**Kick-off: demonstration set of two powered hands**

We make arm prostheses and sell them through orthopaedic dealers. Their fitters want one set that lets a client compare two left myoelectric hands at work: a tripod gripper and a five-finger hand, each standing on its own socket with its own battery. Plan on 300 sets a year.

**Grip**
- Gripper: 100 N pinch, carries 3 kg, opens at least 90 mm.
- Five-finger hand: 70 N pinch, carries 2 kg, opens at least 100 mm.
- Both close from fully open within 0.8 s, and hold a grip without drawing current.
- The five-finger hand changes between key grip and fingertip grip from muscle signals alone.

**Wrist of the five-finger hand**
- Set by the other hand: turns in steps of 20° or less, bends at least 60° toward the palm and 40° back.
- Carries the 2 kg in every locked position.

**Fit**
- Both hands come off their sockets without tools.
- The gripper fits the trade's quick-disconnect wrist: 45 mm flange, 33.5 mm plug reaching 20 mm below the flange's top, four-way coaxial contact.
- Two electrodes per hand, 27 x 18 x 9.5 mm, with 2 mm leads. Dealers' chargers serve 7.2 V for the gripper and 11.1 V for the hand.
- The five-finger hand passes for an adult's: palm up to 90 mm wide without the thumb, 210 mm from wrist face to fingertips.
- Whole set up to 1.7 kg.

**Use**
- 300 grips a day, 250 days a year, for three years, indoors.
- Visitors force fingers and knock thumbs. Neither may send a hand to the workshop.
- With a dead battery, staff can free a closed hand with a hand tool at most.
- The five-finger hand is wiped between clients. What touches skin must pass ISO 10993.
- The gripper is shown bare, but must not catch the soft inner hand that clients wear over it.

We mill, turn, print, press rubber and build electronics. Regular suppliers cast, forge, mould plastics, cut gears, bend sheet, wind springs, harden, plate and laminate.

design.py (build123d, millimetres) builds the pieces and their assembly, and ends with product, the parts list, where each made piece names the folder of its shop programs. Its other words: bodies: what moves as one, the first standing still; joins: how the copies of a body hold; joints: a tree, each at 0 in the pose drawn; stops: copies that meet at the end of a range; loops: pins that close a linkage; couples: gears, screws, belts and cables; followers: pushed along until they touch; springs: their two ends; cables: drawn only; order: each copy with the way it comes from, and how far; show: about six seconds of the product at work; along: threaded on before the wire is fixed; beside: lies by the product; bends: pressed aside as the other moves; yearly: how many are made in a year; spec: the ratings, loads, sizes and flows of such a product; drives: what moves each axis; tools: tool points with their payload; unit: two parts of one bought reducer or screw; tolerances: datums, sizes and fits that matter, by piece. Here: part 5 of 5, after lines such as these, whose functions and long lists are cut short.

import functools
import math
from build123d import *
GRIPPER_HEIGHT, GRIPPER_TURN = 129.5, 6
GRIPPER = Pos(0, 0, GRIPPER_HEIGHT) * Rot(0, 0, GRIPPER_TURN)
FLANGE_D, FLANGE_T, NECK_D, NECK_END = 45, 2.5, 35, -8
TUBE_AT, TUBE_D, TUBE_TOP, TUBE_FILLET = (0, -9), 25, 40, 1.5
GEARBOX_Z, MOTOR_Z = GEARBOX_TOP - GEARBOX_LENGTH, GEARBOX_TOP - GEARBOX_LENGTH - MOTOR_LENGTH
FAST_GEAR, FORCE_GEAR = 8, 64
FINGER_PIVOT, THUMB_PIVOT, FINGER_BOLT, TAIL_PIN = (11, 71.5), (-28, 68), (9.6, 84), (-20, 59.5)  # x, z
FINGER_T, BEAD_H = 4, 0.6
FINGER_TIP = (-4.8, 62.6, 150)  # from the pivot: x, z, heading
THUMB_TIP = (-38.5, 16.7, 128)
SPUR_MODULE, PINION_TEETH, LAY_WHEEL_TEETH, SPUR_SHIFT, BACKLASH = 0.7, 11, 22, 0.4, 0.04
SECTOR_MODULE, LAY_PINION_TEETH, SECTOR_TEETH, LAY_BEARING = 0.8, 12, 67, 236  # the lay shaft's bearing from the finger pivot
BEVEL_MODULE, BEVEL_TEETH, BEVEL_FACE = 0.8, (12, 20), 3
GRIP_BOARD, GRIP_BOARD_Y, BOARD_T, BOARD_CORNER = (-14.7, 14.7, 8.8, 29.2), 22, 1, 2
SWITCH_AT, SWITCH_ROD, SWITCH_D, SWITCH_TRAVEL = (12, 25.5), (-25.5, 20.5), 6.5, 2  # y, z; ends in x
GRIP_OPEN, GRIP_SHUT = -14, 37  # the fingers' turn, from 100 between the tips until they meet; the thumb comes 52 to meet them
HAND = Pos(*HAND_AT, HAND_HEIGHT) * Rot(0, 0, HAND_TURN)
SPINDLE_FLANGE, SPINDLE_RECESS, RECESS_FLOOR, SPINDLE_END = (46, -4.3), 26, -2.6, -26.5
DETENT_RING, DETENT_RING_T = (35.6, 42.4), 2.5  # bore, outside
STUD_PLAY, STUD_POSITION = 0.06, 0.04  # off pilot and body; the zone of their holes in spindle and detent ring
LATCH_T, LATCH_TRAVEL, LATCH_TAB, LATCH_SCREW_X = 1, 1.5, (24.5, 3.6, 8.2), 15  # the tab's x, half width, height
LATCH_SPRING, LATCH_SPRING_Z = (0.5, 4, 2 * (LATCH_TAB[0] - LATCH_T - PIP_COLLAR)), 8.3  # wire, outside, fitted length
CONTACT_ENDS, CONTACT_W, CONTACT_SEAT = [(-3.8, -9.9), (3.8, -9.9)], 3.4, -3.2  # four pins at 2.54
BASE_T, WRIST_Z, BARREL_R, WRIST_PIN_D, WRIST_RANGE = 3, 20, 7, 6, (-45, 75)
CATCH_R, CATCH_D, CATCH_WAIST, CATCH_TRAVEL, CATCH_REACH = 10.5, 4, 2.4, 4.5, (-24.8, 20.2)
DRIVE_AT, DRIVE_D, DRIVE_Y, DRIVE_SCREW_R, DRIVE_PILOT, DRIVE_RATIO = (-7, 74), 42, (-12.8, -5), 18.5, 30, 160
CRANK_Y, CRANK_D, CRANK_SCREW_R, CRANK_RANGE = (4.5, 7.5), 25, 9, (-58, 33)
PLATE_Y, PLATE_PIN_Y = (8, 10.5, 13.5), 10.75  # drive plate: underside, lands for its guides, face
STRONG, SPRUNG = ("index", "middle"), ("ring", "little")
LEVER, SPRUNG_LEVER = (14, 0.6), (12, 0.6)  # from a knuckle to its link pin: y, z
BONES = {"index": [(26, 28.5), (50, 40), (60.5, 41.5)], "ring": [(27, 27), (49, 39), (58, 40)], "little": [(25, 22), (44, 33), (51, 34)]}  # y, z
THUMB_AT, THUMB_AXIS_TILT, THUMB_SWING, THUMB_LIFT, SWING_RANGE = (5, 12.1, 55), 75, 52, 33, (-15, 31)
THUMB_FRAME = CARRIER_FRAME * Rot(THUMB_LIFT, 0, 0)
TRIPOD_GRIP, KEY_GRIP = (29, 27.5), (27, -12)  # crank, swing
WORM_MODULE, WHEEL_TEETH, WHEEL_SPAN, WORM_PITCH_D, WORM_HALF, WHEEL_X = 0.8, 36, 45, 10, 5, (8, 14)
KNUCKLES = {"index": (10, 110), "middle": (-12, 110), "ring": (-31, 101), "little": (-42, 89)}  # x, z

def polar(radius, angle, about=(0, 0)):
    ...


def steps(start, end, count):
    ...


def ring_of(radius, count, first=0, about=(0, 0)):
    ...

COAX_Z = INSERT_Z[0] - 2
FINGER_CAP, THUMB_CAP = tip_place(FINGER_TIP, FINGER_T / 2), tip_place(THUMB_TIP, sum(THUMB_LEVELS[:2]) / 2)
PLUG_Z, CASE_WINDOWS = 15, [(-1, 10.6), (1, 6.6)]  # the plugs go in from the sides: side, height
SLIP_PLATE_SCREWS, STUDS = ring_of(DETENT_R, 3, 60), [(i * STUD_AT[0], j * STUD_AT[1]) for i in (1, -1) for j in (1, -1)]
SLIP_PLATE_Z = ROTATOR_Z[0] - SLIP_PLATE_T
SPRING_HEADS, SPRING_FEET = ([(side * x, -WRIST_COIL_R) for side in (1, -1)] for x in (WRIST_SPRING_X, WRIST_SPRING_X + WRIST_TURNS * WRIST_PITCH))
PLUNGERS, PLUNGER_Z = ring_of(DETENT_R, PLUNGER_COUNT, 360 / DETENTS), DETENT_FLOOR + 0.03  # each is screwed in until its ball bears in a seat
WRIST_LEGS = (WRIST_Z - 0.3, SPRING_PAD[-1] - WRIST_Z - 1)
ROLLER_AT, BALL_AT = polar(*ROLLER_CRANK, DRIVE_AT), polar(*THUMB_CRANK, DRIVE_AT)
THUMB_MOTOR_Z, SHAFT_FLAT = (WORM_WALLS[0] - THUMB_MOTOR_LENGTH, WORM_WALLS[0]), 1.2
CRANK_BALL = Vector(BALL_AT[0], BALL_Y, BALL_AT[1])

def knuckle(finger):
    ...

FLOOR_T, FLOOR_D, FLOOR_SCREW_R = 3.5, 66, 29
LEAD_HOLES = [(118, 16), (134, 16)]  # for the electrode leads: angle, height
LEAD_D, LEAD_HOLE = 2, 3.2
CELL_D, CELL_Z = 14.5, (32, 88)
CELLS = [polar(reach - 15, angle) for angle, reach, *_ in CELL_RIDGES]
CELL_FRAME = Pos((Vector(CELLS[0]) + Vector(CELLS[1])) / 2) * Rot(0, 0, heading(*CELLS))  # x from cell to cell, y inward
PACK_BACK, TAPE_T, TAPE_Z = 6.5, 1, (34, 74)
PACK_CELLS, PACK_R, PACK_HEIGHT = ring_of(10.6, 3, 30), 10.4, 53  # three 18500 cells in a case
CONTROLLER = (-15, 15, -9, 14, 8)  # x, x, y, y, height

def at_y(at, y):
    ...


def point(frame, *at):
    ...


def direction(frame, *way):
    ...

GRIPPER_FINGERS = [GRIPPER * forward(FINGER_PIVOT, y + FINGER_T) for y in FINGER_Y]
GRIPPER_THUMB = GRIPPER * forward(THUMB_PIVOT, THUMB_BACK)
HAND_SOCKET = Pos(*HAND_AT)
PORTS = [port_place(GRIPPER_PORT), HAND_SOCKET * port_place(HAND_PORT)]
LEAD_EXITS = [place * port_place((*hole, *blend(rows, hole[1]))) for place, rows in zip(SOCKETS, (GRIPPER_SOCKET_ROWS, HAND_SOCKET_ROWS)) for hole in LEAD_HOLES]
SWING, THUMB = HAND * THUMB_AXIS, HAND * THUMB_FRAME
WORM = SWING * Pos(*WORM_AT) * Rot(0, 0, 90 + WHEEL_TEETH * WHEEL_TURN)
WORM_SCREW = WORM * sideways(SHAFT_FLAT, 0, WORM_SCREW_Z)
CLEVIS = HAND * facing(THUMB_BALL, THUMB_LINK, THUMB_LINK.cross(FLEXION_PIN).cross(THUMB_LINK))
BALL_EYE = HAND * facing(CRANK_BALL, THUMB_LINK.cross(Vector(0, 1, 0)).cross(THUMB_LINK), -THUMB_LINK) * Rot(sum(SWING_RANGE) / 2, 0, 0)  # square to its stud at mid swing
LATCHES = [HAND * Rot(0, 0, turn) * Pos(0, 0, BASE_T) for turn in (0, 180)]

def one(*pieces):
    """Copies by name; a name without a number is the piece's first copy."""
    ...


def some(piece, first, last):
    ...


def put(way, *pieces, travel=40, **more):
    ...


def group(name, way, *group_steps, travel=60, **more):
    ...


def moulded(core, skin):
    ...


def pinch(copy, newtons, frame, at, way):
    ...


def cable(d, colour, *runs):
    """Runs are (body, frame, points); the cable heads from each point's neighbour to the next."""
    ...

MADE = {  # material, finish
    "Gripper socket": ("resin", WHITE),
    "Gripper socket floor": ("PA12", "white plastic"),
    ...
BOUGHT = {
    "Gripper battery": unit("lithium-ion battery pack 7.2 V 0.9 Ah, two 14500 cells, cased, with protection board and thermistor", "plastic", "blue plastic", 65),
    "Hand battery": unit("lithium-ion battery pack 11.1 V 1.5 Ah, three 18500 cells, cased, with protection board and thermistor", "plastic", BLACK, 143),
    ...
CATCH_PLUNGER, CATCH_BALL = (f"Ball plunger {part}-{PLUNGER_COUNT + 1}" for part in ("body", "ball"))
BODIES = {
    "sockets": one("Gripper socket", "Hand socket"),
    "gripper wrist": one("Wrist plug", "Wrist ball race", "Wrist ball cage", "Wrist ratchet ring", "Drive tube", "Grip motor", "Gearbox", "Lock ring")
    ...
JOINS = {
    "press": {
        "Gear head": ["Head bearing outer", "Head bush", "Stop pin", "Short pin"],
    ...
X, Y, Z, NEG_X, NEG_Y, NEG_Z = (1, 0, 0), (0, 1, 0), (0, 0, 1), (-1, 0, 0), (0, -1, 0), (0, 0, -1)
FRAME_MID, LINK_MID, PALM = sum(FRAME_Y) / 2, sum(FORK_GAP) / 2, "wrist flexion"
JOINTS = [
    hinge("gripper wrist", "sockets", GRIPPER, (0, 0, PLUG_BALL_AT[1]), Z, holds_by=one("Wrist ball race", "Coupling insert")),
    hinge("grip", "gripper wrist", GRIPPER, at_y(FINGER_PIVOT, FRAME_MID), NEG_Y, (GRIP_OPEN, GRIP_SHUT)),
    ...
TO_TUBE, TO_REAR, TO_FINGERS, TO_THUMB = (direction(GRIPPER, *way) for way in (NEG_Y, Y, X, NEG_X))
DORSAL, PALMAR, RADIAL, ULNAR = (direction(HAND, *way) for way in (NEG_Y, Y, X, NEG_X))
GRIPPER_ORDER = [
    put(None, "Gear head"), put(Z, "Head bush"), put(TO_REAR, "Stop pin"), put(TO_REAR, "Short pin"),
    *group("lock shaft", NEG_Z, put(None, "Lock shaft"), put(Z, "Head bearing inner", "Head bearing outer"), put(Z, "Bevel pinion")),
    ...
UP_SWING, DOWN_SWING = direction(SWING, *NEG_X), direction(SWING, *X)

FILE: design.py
ROTATOR_ORDER = [
    put(None, "Rotator housing"), *[put(NEG_Z, f"Ball plunger body-{k}", f"Ball plunger ball-{k}") for k, _ in enumerate(PLUNGERS, 1)],
    put(Z, "Wrist bearing inner-2", "Wrist bearing outer-2"),
    *group("spindle", Z, put(None, "Wrist spindle"), put(NEG_Z, "Detent ring"), put(Z, *some("Wrist stud", 1, 4))),
    put(NEG_Z, "Bearing spacer"), put(NEG_Z, "Wrist bearing inner-1", "Wrist bearing outer-1"),
    put(NEG_Z, "Spindle circlip"), put(NEG_Z, "Slip ring plate"), put(NEG_Z, *some("Cap screw", 1, 3)),
    put(NEG_Z, "Slip ring", "Slip ring rotor"), put(NEG_Z, *some("Slip ring screw", 1, 2)), put(Z, "Wrist contact pads"),
]
HAND_ORDER = [
    put(None, "Chassis"), put(ULNAR, "Knuckle bush-3"), put(ULNAR, "Knuckle bush-4"), put(RADIAL, "Knuckle bush-2"), put(RADIAL, "Knuckle bush-1"),
    put(PALMAR, "Slide pad"), put(DOWN_SWING, "Carrier bush"), *group("worm wheel", PALMAR, put(None, "Worm wheel"), put(UP_SWING, "Swing clutch ring")),
    put(UP_SWING, "Thumb carrier", travel=18), put(DOWN_SWING, "Dowel-2"),
    *[put(None, piece, path=[direction(SWING, lift, 0, 0), direction(HAND, 0, 30, 0)]) for piece, lift in (("Thrust washer", 3.2), ("Carrier clip", 2.6))],
    put(DORSAL, "Worm"), put(direction(WORM, *NEG_Z), "Thumb motor", "Thumb motor shaft"), put(direction(WORM_SCREW, *Z), "Worm set screw", travel=4),
    put(DORSAL, "Main motor", "Main motor rotor", "Reducer", "Reducer output"), put(PALMAR, *some("Sunk screw", 1, 5)),
    put(DORSAL, "Outrigger"), put(PALMAR, *some("Sunk screw", 6, 7)),
    *group("crank", PALMAR, put(None, "Crank"), put(DORSAL, *some("Short pin", 2, 3))), put(PALMAR, *some("Sunk screw", 8, 11)),
    *group("roller", PALMAR, put(None, "Roller"), put(PALMAR, "Plain bush-3")), put(PALMAR, "Roller washer"), put(PALMAR, "Axle screw-5"),
    put(PALMAR, *some("Guide bush", 1, 2)),
    *group("drive plate", PALMAR,
           put(None, "Drive plate"), put(PALMAR, *some("Finger link", 1, 2)), put(RADIAL, "Link pin-1"), put(ULNAR, "Link pin-2"),
           put(PALMAR, "Spring link"), put(ULNAR, "Short pin-4"), put(PALMAR, "Offset spring link"), put(ULNAR, "Short pin-5")),
    put(PALMAR, *some("Axle screw", 6, 7)),
    *group("thumb link", PALMAR, put(None, "Ball link eye", "Ball link stud"), put(direction(BALL_EYE, *X), "Thumb clevis")),
    *group("thumb", direction(THUMB, 0, 0.4, 1),
           put(None, "Thumb core"), put(direction(THUMB, *Z), "Thumb", travel=70), put(direction(THUMB, *X), "Knuckle bush-5"), put(direction(THUMB, *NEG_X), "Knuckle bush-6"),
           put(direction(THUMB, *X), "Swivel race", "Swivel ball")),
    put(direction(THUMB, *NEG_X), "Hinge pin-3", travel=15), put(direction(CLEVIS, *NEG_X), "Clevis pin", travel=15),
    *moulded("Finger core-1", "Index finger"), put(RADIAL, "Hinge pin-1", "Link pin-3"),
    *moulded("Finger core-2", "Middle finger"), put(ULNAR, "Hinge pin-2", "Link pin-4"),
    *moulded("Ring finger core", "Ring finger"), put(ULNAR, "Knuckle pin-1", "Eye pin-1"),
    *moulded("Little finger core", "Little finger"), put(ULNAR, "Knuckle pin-2", "Eye pin-2"),
    *[put(PALMAR, f"{f.title()} hood", travel=20) for f in KNUCKLES],
    *group("wrist base", NEG_Z,
           put(None, "Wrist base"), put(ULNAR, "Plain bush-1"), put(RADIAL, "Plain bush-2"), put(ULNAR, "Dowel-1"), put(ULNAR, "Catch plate"),
           put(NEG_Z, "Wrist contact pins"), *group("first latch", RADIAL, put(None, "Wrist latch-1"), put(ULNAR, "Spring pip-1", travel=6)), put(Z, "Latch screw-1"),
           *group("second latch", ULNAR, put(None, "Wrist latch-2"), put(RADIAL, "Spring pip-2", travel=6)), put(Z, "Latch screw-2"), put(ULNAR, "Latch spring"),
           put(Z, "Wrist spring", "Mirrored wrist spring")),
    put(RADIAL, "Wrist pin", travel=60), put(ULNAR, "Catch button", travel=50), put(RADIAL, "Catch cap"), put(DORSAL, CATCH_PLUNGER, CATCH_BALL),
    put(DORSAL, *some("Standoff", 1, 2)), put(DORSAL, "Back shell"), put(PALMAR, "Palm shell", travel=15), put(PALMAR, *some("Shell screw", 1, 3), travel=15), put(DORSAL, "Hand board"),
    put(NEG_Z, "Knuckle skin", travel=160), put(NEG_Z, "Palm skin", travel=140), put(NEG_Z, "Cuff", travel=70),
    put(DORSAL, "Back cover"), put(DORSAL, *some("Cover screw", 1, 3)),
]
GROMMET_STEPS = [put(None, f"Lead grommet-{k}", path=[direction(place, 0, 0, -12), (0, 0, -30)]) for k, place in enumerate(LEAD_EXITS, 1)]
HAND_SOCKET_ORDER = [
    put(None, "Hand socket"), put(direction(PORTS[1], *Z), "Charging port-2", "Charging port face-2"), *GROMMET_STEPS[2:], *group("rotator", Z, *ROTATOR_ORDER),
    *group("hand pack", NEG_Z, put(None, "Hand socket floor"), put(Z, "Hand battery pad"), put(Z, "Hand battery"), put(Z, "Controller"), travel=80),
    put(NEG_Z, *some("Floor screw", 4, 6)),
]
ORDER = [
    put(None, "Gripper socket"), put(Z, "Lamination ring"), put(Z, "Coaxial plug"), put(direction(PORTS[0], *Z), "Charging port-1", "Charging port face-1"),
    *GROMMET_STEPS[:2],
    {"group": "gripper pack", "steps": [put(None, "Gripper socket floor"), put(direction(CELL_FRAME, *NEG_Y), "Gripper battery pad"), put(direction(CELL_FRAME, *NEG_Y), "Gripper battery")]},
    put(None, "@gripper pack", path=[(0, 0, -FLOOR_T - 0.2), (-13, 3, 0), (0, 0, -100)]), put(NEG_Z, *some("Floor screw", 1, 3)),
    *group("gripper", Z, *GRIPPER_ORDER),
    # The studs' cones push the latches aside as the socket goes on.
    *group("hand on its socket", Z, *HAND_ORDER,
           *group("hand socket", NEG_Z, *HAND_SOCKET_ORDER, aside={f"{piece}-{k}": direction(place, -LATCH_TRAVEL, 0, 0) for k, place in enumerate(LATCHES, 1) for piece in ("Wrist latch", "Spring pip")})),
    put(Z, *some("Electrode", 1, 4)),
]

# Gripper rails: 7.2 V, 1.2 A peak, from its battery through the coaxial plug and a 2.5 A fuse; 3.3 V, 20 mA, from the board's regulator.
#   The grip motor hangs on the board's H-bridge by two red wires. The push rod's switch enables the regulator, and so stops the drive.
#   The controller reads the motor's current, and ends an opening as soon as the finger's heel is on its stop.
#   What the motor generates flows back to the battery; off the wrist, a suppressor diode takes it.
#   Both electrodes plug into the coaxial plug; yellow and green carry their signals to the controller.
# Hand rails: 11.1 V, 3.6 A peak, from its battery through control unit, slip ring and a 4 A fuse; 3.3 V, 50 mA, from the board's regulator.
#   The main motor's phases hang on the three-phase bridge, its Hall encoder on the controller, by one cable each.
#   The controller reads the bridge's current, and ends a grip at the rated 70 N or 6 N m; the bridge's own limit backs it up.
#   The thumb motor hangs on the H-bridge; its six-core cable also carries its encoder. The electrodes plug into the control unit.
#   The button in the charging port works the control unit's load switch; held down, it opens the hand whatever the electrodes say.
#   Braking current flows back to the battery; if the wrist is parted, a suppressor diode takes it.
# Neither hand has a powered brake, a fan or an emergency stop.
TABLE, PARTS_Y, WRIST_CORES = Pos(0, 0), GRIP_BOARD_Y - BOARD_T - 2.5, ("red", "black", "yellow", "green")
LEAD_OUT = [[(*polar(r, angle), z) for r in (27, 38)] for angle, z in LEAD_HOLES]
COAX_PINS, CONTROLLER_TOP = GRIPPER_HEIGHT + COAX_Z - 6, 1.5 + TAPE_T + PACK_HEIGHT + CONTROLLER[4]

CABLES = [
    cable(LEAD_D, "#3c6fe0", ("sockets", TABLE, [(-3, 6, COAX_PINS), (-6, 12, 34), *LEAD_OUT[0], (-48, 64, 15), (-71, 66, 16), (-95, 59, 12), (-122, 48, 4), (-168, 46, 3), (-182, 45, 4)])),
    cable(LEAD_D, "#3c6fe0", ("sockets", TABLE, [(-6, 3, COAX_PINS), (-10, 9, 34), *LEAD_OUT[1], (-46, 29, 9), (-71, 9, 7), (-104, -17, 4), (-127, -38, 2), (-141, -42, 3), (-153, -42, 4)])),
    cable(LEAD_D, "#34343f", ("sockets", HAND_SOCKET, [(-4, 14, CONTROLLER_TOP - 4), (-6, 21, 55), (-8, 20, 26), *LEAD_OUT[0]]),
          ("sockets", TABLE, [(217, 82, 18), (201, 97, 24), (180, 97, 24), (140, 87, 14), (98, 72, 5), (64, 58, 2), (40, 53, 2), (-51, 85, 8), (-82, 97, 14), (-124, 104, 16), (-160, 105, 10), (-185, 98, 5), (-202, 96, 4)])),
    cable(LEAD_D, "#4a55a0", ("sockets", HAND_SOCKET, [(-15, 8, CONTROLLER_TOP - 4), (-22, 9, 55), (-21.5, 15, 26), *LEAD_OUT[1]]),
          ("sockets", TABLE, [(199, 68, 15), (180, 55, 7), (146, 46, 2), (106, 54, 3), (69, 58, 6), (41, 63, 6), (-52, 89, 3), (-77, 88, 5), (-109, 94, 8), (-144, 106, 17), (-174, 127, 24), (-197, 144, 25), (-220, 155, 7), (-232, 156, 4)])),
    cable(2, "black", ("sockets", TABLE, [(*CELLS[0], CELL_Z[1] - 8), (7, -8, 86), (4, -4, COAX_PINS)])),
    cable(2, "black", ("sockets", PORTS[0], [(0, 0, -7), (0, 2, -25)]), ("sockets", TABLE, [(CELLS[1][0] - CELL_D / 2, CELLS[1][1] + 3, 50)])),
    *[cable(0.9, colour, ("gripper wrist", GRIPPER, [(dx, dy, NECK_END - 0.3), (dx - 5, dy + 1, -6), (dx - 13, dy + 4, -2), (dx - 12.5, dy + 8, 3), (dx - 15, PARTS_Y - 1 + dy, 5), (dx - 17.8, PARTS_Y + dy, 11.5), (-15, PARTS_Y + dy, PLUG_Z - dx)]))
      for colour, (dx, dy) in zip(("red", "yellow", "green", "black"), ring_of(0.75, 4, 45))],
    *[cable(1, "#a01c28", ("gripper wrist", GRIPPER, [(dx, TUBE_AT[1], MOTOR_Z - 1.5), (dx + 1, -5, -5.8), (dx + 9, 1, -6.2), (dx + 13, 4, -1), (dx + 13.5, 6.5, 4.5), (dx + 15, PARTS_Y - 2, 5.5), (dx + 17.8, PARTS_Y, 11.5), (15, PARTS_Y, PLUG_Z + dx)]))
      for dx in (-0.6, 0.6)],
    cable(2, "black", ("sockets", PORTS[1], [(0, 4, -7)]), ("sockets", HAND_SOCKET, [(13, -20.5, 38), (8, -20, 54), (6, -15, 59.5), (6, -9, CONTROLLER_TOP - 4)])),
    cable(2, "red", ("sockets", HAND_SOCKET, [(-6, -19.2, 46), (-6, -23.5, 53), (-6, -16, 59.5), (-6, -9, CONTROLLER_TOP - 4)])),
    cable(2.4, "black", ("sockets", HAND_SOCKET, [(0, 0, CONTROLLER_TOP)]), ("sockets", HAND, [(0, 0, SLIP_PLATE_Z - 2)])),
    *[cable(0.8, colour, ("wrist turn", HAND, [(0.25 * x, 0, -3.4), (0.4 * x, -3.5, -1.7), (x, CONTACT_ENDS[0][1] + CONTACT_W / 2, -1.7)]))
      for colour, x in zip(WRIST_CORES, steps(CONTACT_ENDS[0][0], CONTACT_ENDS[1][0], 3))],
    # The wrist's leads lie in an S, with slack for its whole range.
    *[cable(0.8, colour, ("hand release", HAND * Pos(0, dy, dz), [(-dz, CONTACT_ENDS[0][1], BASE_T - dz), (-1.5 - dz, -11.5, 7.5), (-8, -13, 9.5)]),
            (PALM, HAND * Pos(0, dy, dz), [(-18 - dz, -10.4, 16 - dz), (-11.5 - dz, -11.8, 24 - dz), (-11 - dz, -13, 30 - dz), (-11 - dz, -15.2, 36 - dz), (-11 - dz, -16, 43), (-11 - dz, -16, 49)]))
      for colour, (dy, dz) in zip(WRIST_CORES, ring_of(0.65, 4, 45))],
    cable(1.6, "black", (PALM, HAND, [(-24, -9, 86.3), (-26, -11, 89), (-24, -15, 88.5), (-22, -16, 84)])),
    cable(1.2, "grey", (PALM, HAND, [(-9, DRIVE_Y[0], 91), (-7, -15.5, 90), (-5, -16.2, 84)])),
    cable(1.2, "black", (PALM, WORM, [(0, 0, THUMB_MOTOR_Z[0])]), (PALM, HAND, [(-28, -8.5, 38), (-24, -14, 42.5), (-12, -18.2, 43.5), (2, -16.5, 43.5), (5, -16.2, 49)])),
]
# fmt: on

product = {
    "name": "Myoelectric prosthetic hands: tripod gripper and five-finger hand on demonstration sockets",
    "yearly": 300,
    "pieces": {name: {"folder": name.lower().replace(" ", "_"), "material": material, "finish": finish} for name, (material, finish) in MADE.items()} | BOUGHT,
    "bodies": BODIES,
    "joins": [[*one(a, b), kind] for kind, pairs in JOINS.items() for a, others in pairs.items() for b in others],
    "joints": JOINTS,
    "stops": [
        {"joint": "grip", "at": GRIP_OPEN, "between": one("Gripper finger", "Stop pin")},
        *[{"joint": "switch", "at": at, "between": one("Switch rod", "Rod stop pin")} for at in (0, SWITCH_TRAVEL)],
        {"joint": "catch", "at": 0, "between": one("Catch cap", "Chassis")},
        {"joint": "catch", "at": CATCH_TRAVEL, "between": one("Catch button", "Chassis")},
        *[{"joint": PALM, "at": at, "between": one("Catch button", "Catch plate")} for at in WRIST_RANGE],
        *[{"joint": f"latch {k}", "at": at, "between": [f"Wrist latch-{k}", f"Latch screw-{k}"]} for k in (1, 2) for at in (0, LATCH_TRAVEL)],
        *[{"joint": "main drive", "at": at, "between": one("Drive plate", "Guide bush")} for at in CRANK_RANGE],
        *[{"joint": "thumb swing", "at": at, "between": one("Worm wheel", "Dowel-2")} for at in SWING_RANGE],
    ],
    "loops": [
        {"between": ["coupling link", "gripper thumb"], "at": point(GRIPPER, *at_y(TAIL_PIN, LINK_MID)), "axis": TO_REAR},
        {"between": ["drive plate", "roller"], "type": "slot", "along": RADIAL, "at": point(HAND, *at_y(ROLLER_AT, PLATE_Y[0] + 1)), "axis": PALMAR},
        *[{"between": [f"{f} link", f], "at": point(HAND * knuckle(f), 0, *(LEVER if f in STRONG else SPRUNG_LEVER)), "axis": RADIAL} for f in KNUCKLES],
        {"between": ["thumb link", "main drive"], "type": "ball", "at": point(HAND, *CRANK_BALL), "axis": PALMAR},
    ],
    "couples": [
        {"follows": "lay shaft", "drive": "grip", "ratio": -SECTOR_TEETH / LAY_PINION_TEETH, "between": one("Lay shaft", "Sector")},
        {"follows": "pinion", "drive": "lay shaft", "ratio": -LAY_WHEEL_TEETH / PINION_TEETH, "between": one("Pinion shaft", "Lay wheel")},
        {"follows": "bevel pinion", "drive": "pinion", "ratio": -BEVEL_TEETH[1] / BEVEL_TEETH[0], "between": one("Bevel pinion", "Bevel wheel")},
        {"follows": "grip rotor", "drive": "bevel pinion", "ratio": FORCE_GEAR, "between": one("Grip motor rotor", "Gearbox output"), "unit": True},
        {"follows": "main rotor", "drive": "main drive", "ratio": DRIVE_RATIO, "between": one("Main motor rotor", "Reducer output"), "unit": True},
        {"follows": "worm", "drive": "thumb swing", "ratio": -WHEEL_TEETH, "between": one("Worm", "Worm wheel")},
    ],
    "followers": [
        *[{"joint": f"detent {k}", "between": one(f"Ball plunger ball-{k}", "Detent ring"), "toward": -1} for k, _ in enumerate(PLUNGERS, 1)],
        {"joint": "catch detent", "between": one(CATCH_BALL, "Catch button"), "toward": -1},
    ],
    "springs": [
        {"copy": "Latch spring-1", **{end: [f"latch {k}", point(HAND, side * LATCH_SPRING[2] / 2, 0, LATCH_SPRING_Z)] for end, k, side in (("from", 1, 1), ("to", 2, -1))}},
        *[
            {"copy": copy, "from": ["hand release", point(HAND, *foot, WRIST_Z - WRIST_LEGS[0])], "to": [PALM, point(HAND, *head, WRIST_Z + WRIST_LEGS[1])]}
            for copy, foot, head in zip(one("Wrist spring", "Mirrored wrist spring"), SPRING_FEET, SPRING_HEADS)
        ],
    ],
    "bends": [  # the skins fold round the digits and the wrist
        *[one("Knuckle skin", f"{f.title()} {piece}") for f in KNUCKLES for piece in ("finger", "hood")],
        *[one("Knuckle skin", piece) for piece in ("Little finger core", "Ring finger core", "Finger core-1", "Finger core-2", "Offset spring link")],
        one("Ring finger", "Little finger"),
        *[one("Palm skin", piece) for piece in ("Thumb", "Thumb core", "Ball link eye", "Wrist base", "Catch cap")],
        *[one("Cuff", piece) for piece in ("Palm skin", "Palm shell", "Back shell", "Back cover", "Drive plate", "Chassis", "Catch button", "Catch cap")],
        *[one("Cuff", piece) for piece in ("Thumb motor", "Thumb motor shaft", "Worm", "Worm wheel", "Thumb carrier", "Carrier bush", "Carrier clip", "Thrust washer", "Dowel-2")],
    ],
    "drives": [  # the grip has its speed in the fast gear and its torque in the force gear; the brakes are the trains' own locks
        {"joint": "grip", "by": one("Grip motor", "Grip motor rotor"), "rated": 8, "peak": 14, "speed": 140, "brake": True},
        {"joint": "main drive", "by": one("Main motor", "Main motor rotor"), "rated": 6, "peak": 10, "speed": 145, "brake": True},
        {"joint": "thumb swing", "by": one("Thumb motor", "Thumb motor shaft"), "rated": 0.2, "peak": 0.4, "speed": 90, "brake": True},
    ],
    "tools": [
        {"on": "Finger cap-1", "at": point(GRIPPER_FINGERS[0] * FINGER_CAP, 0, 0, 7), "payload_kg": 3},
        {"on": "Index finger-1", "at": point(HAND * knuckle("index"), -4, 64, 38), "payload_kg": 2},
    ],
    "tolerances": {  # each piece's four stud holes are cut in one set-up
        "Wrist spindle": {"features": [{"at": [*at, SPINDLE_FLANGE[1] / 2], "size": "H7", "position": STUD_POSITION} for at in STUDS]},
        "Detent ring": {"features": [{"at": [*at, DETENT_RING_T / 2], "position": STUD_POSITION} for at in STUDS]},
    },
    "cables": CABLES,
    "order": ORDER,
    "show": [
        {"move": {"grip": GRIP_SHUT - 1, "main drive": CRANK_RANGE[0], "thumb swing": TRIPOD_GRIP[1]}, "seconds": 1},
        {"move": {"grip": GRIP_OPEN, "main drive": TRIPOD_GRIP[0], "wrist turn": -105, "gripper wrist": -40}, "seconds": 1.5},
        {"move": {"grip": GRIP_SHUT - 1, "main drive": -35, "catch": CATCH_TRAVEL}, "seconds": 0.8},
        {"move": {"grip": 10, "thumb swing": KEY_GRIP[1], PALM: 10}, "seconds": 0.8},
        {"move": {"grip": 25, "main drive": KEY_GRIP[0], PALM: 0}, "seconds": 0.9},
        {"move": {"grip": 0, "main drive": 0, "thumb swing": 0, "catch": 0, "wrist turn": 0, "gripper wrist": 0}, "seconds": 1.2},
    ],
    "beside": some("Electrode", 1, 4),
    # The mass is an estimate: gripper 340, hand 420, rotator 91, batteries 208, control unit and electrodes 32, sockets 220.
    "spec": {
        "grams": 1310,
        "volts": 11.1,  # the hand's; the gripper has 7.2
        "loads": [  # the rated pinch: 100 N on the gripper, 70 N on the hand
            *[pinch(f"Gripper finger-{k}", 50, place, (*FINGER_TIP[:2], FINGER_T / 2), X) for k, place in enumerate(GRIPPER_FINGERS, 1)],
            pinch("Gripper thumb-1", 100, GRIPPER_THUMB, THUMB_CAP.position, (*polar(1, THUMB_TIP[2] + 90), 0)),
            *[pinch(f"Finger core-{k}", 35, HAND * knuckle(f), (0, *BONES["index"][-1]), Z) for k, f in enumerate(STRONG, 1)],
            pinch("Thumb core-1", 70, HAND, point(THUMB_FRAME, 0, -4, 86), NEG_Z),  # against the fingers
        ],
    },
}
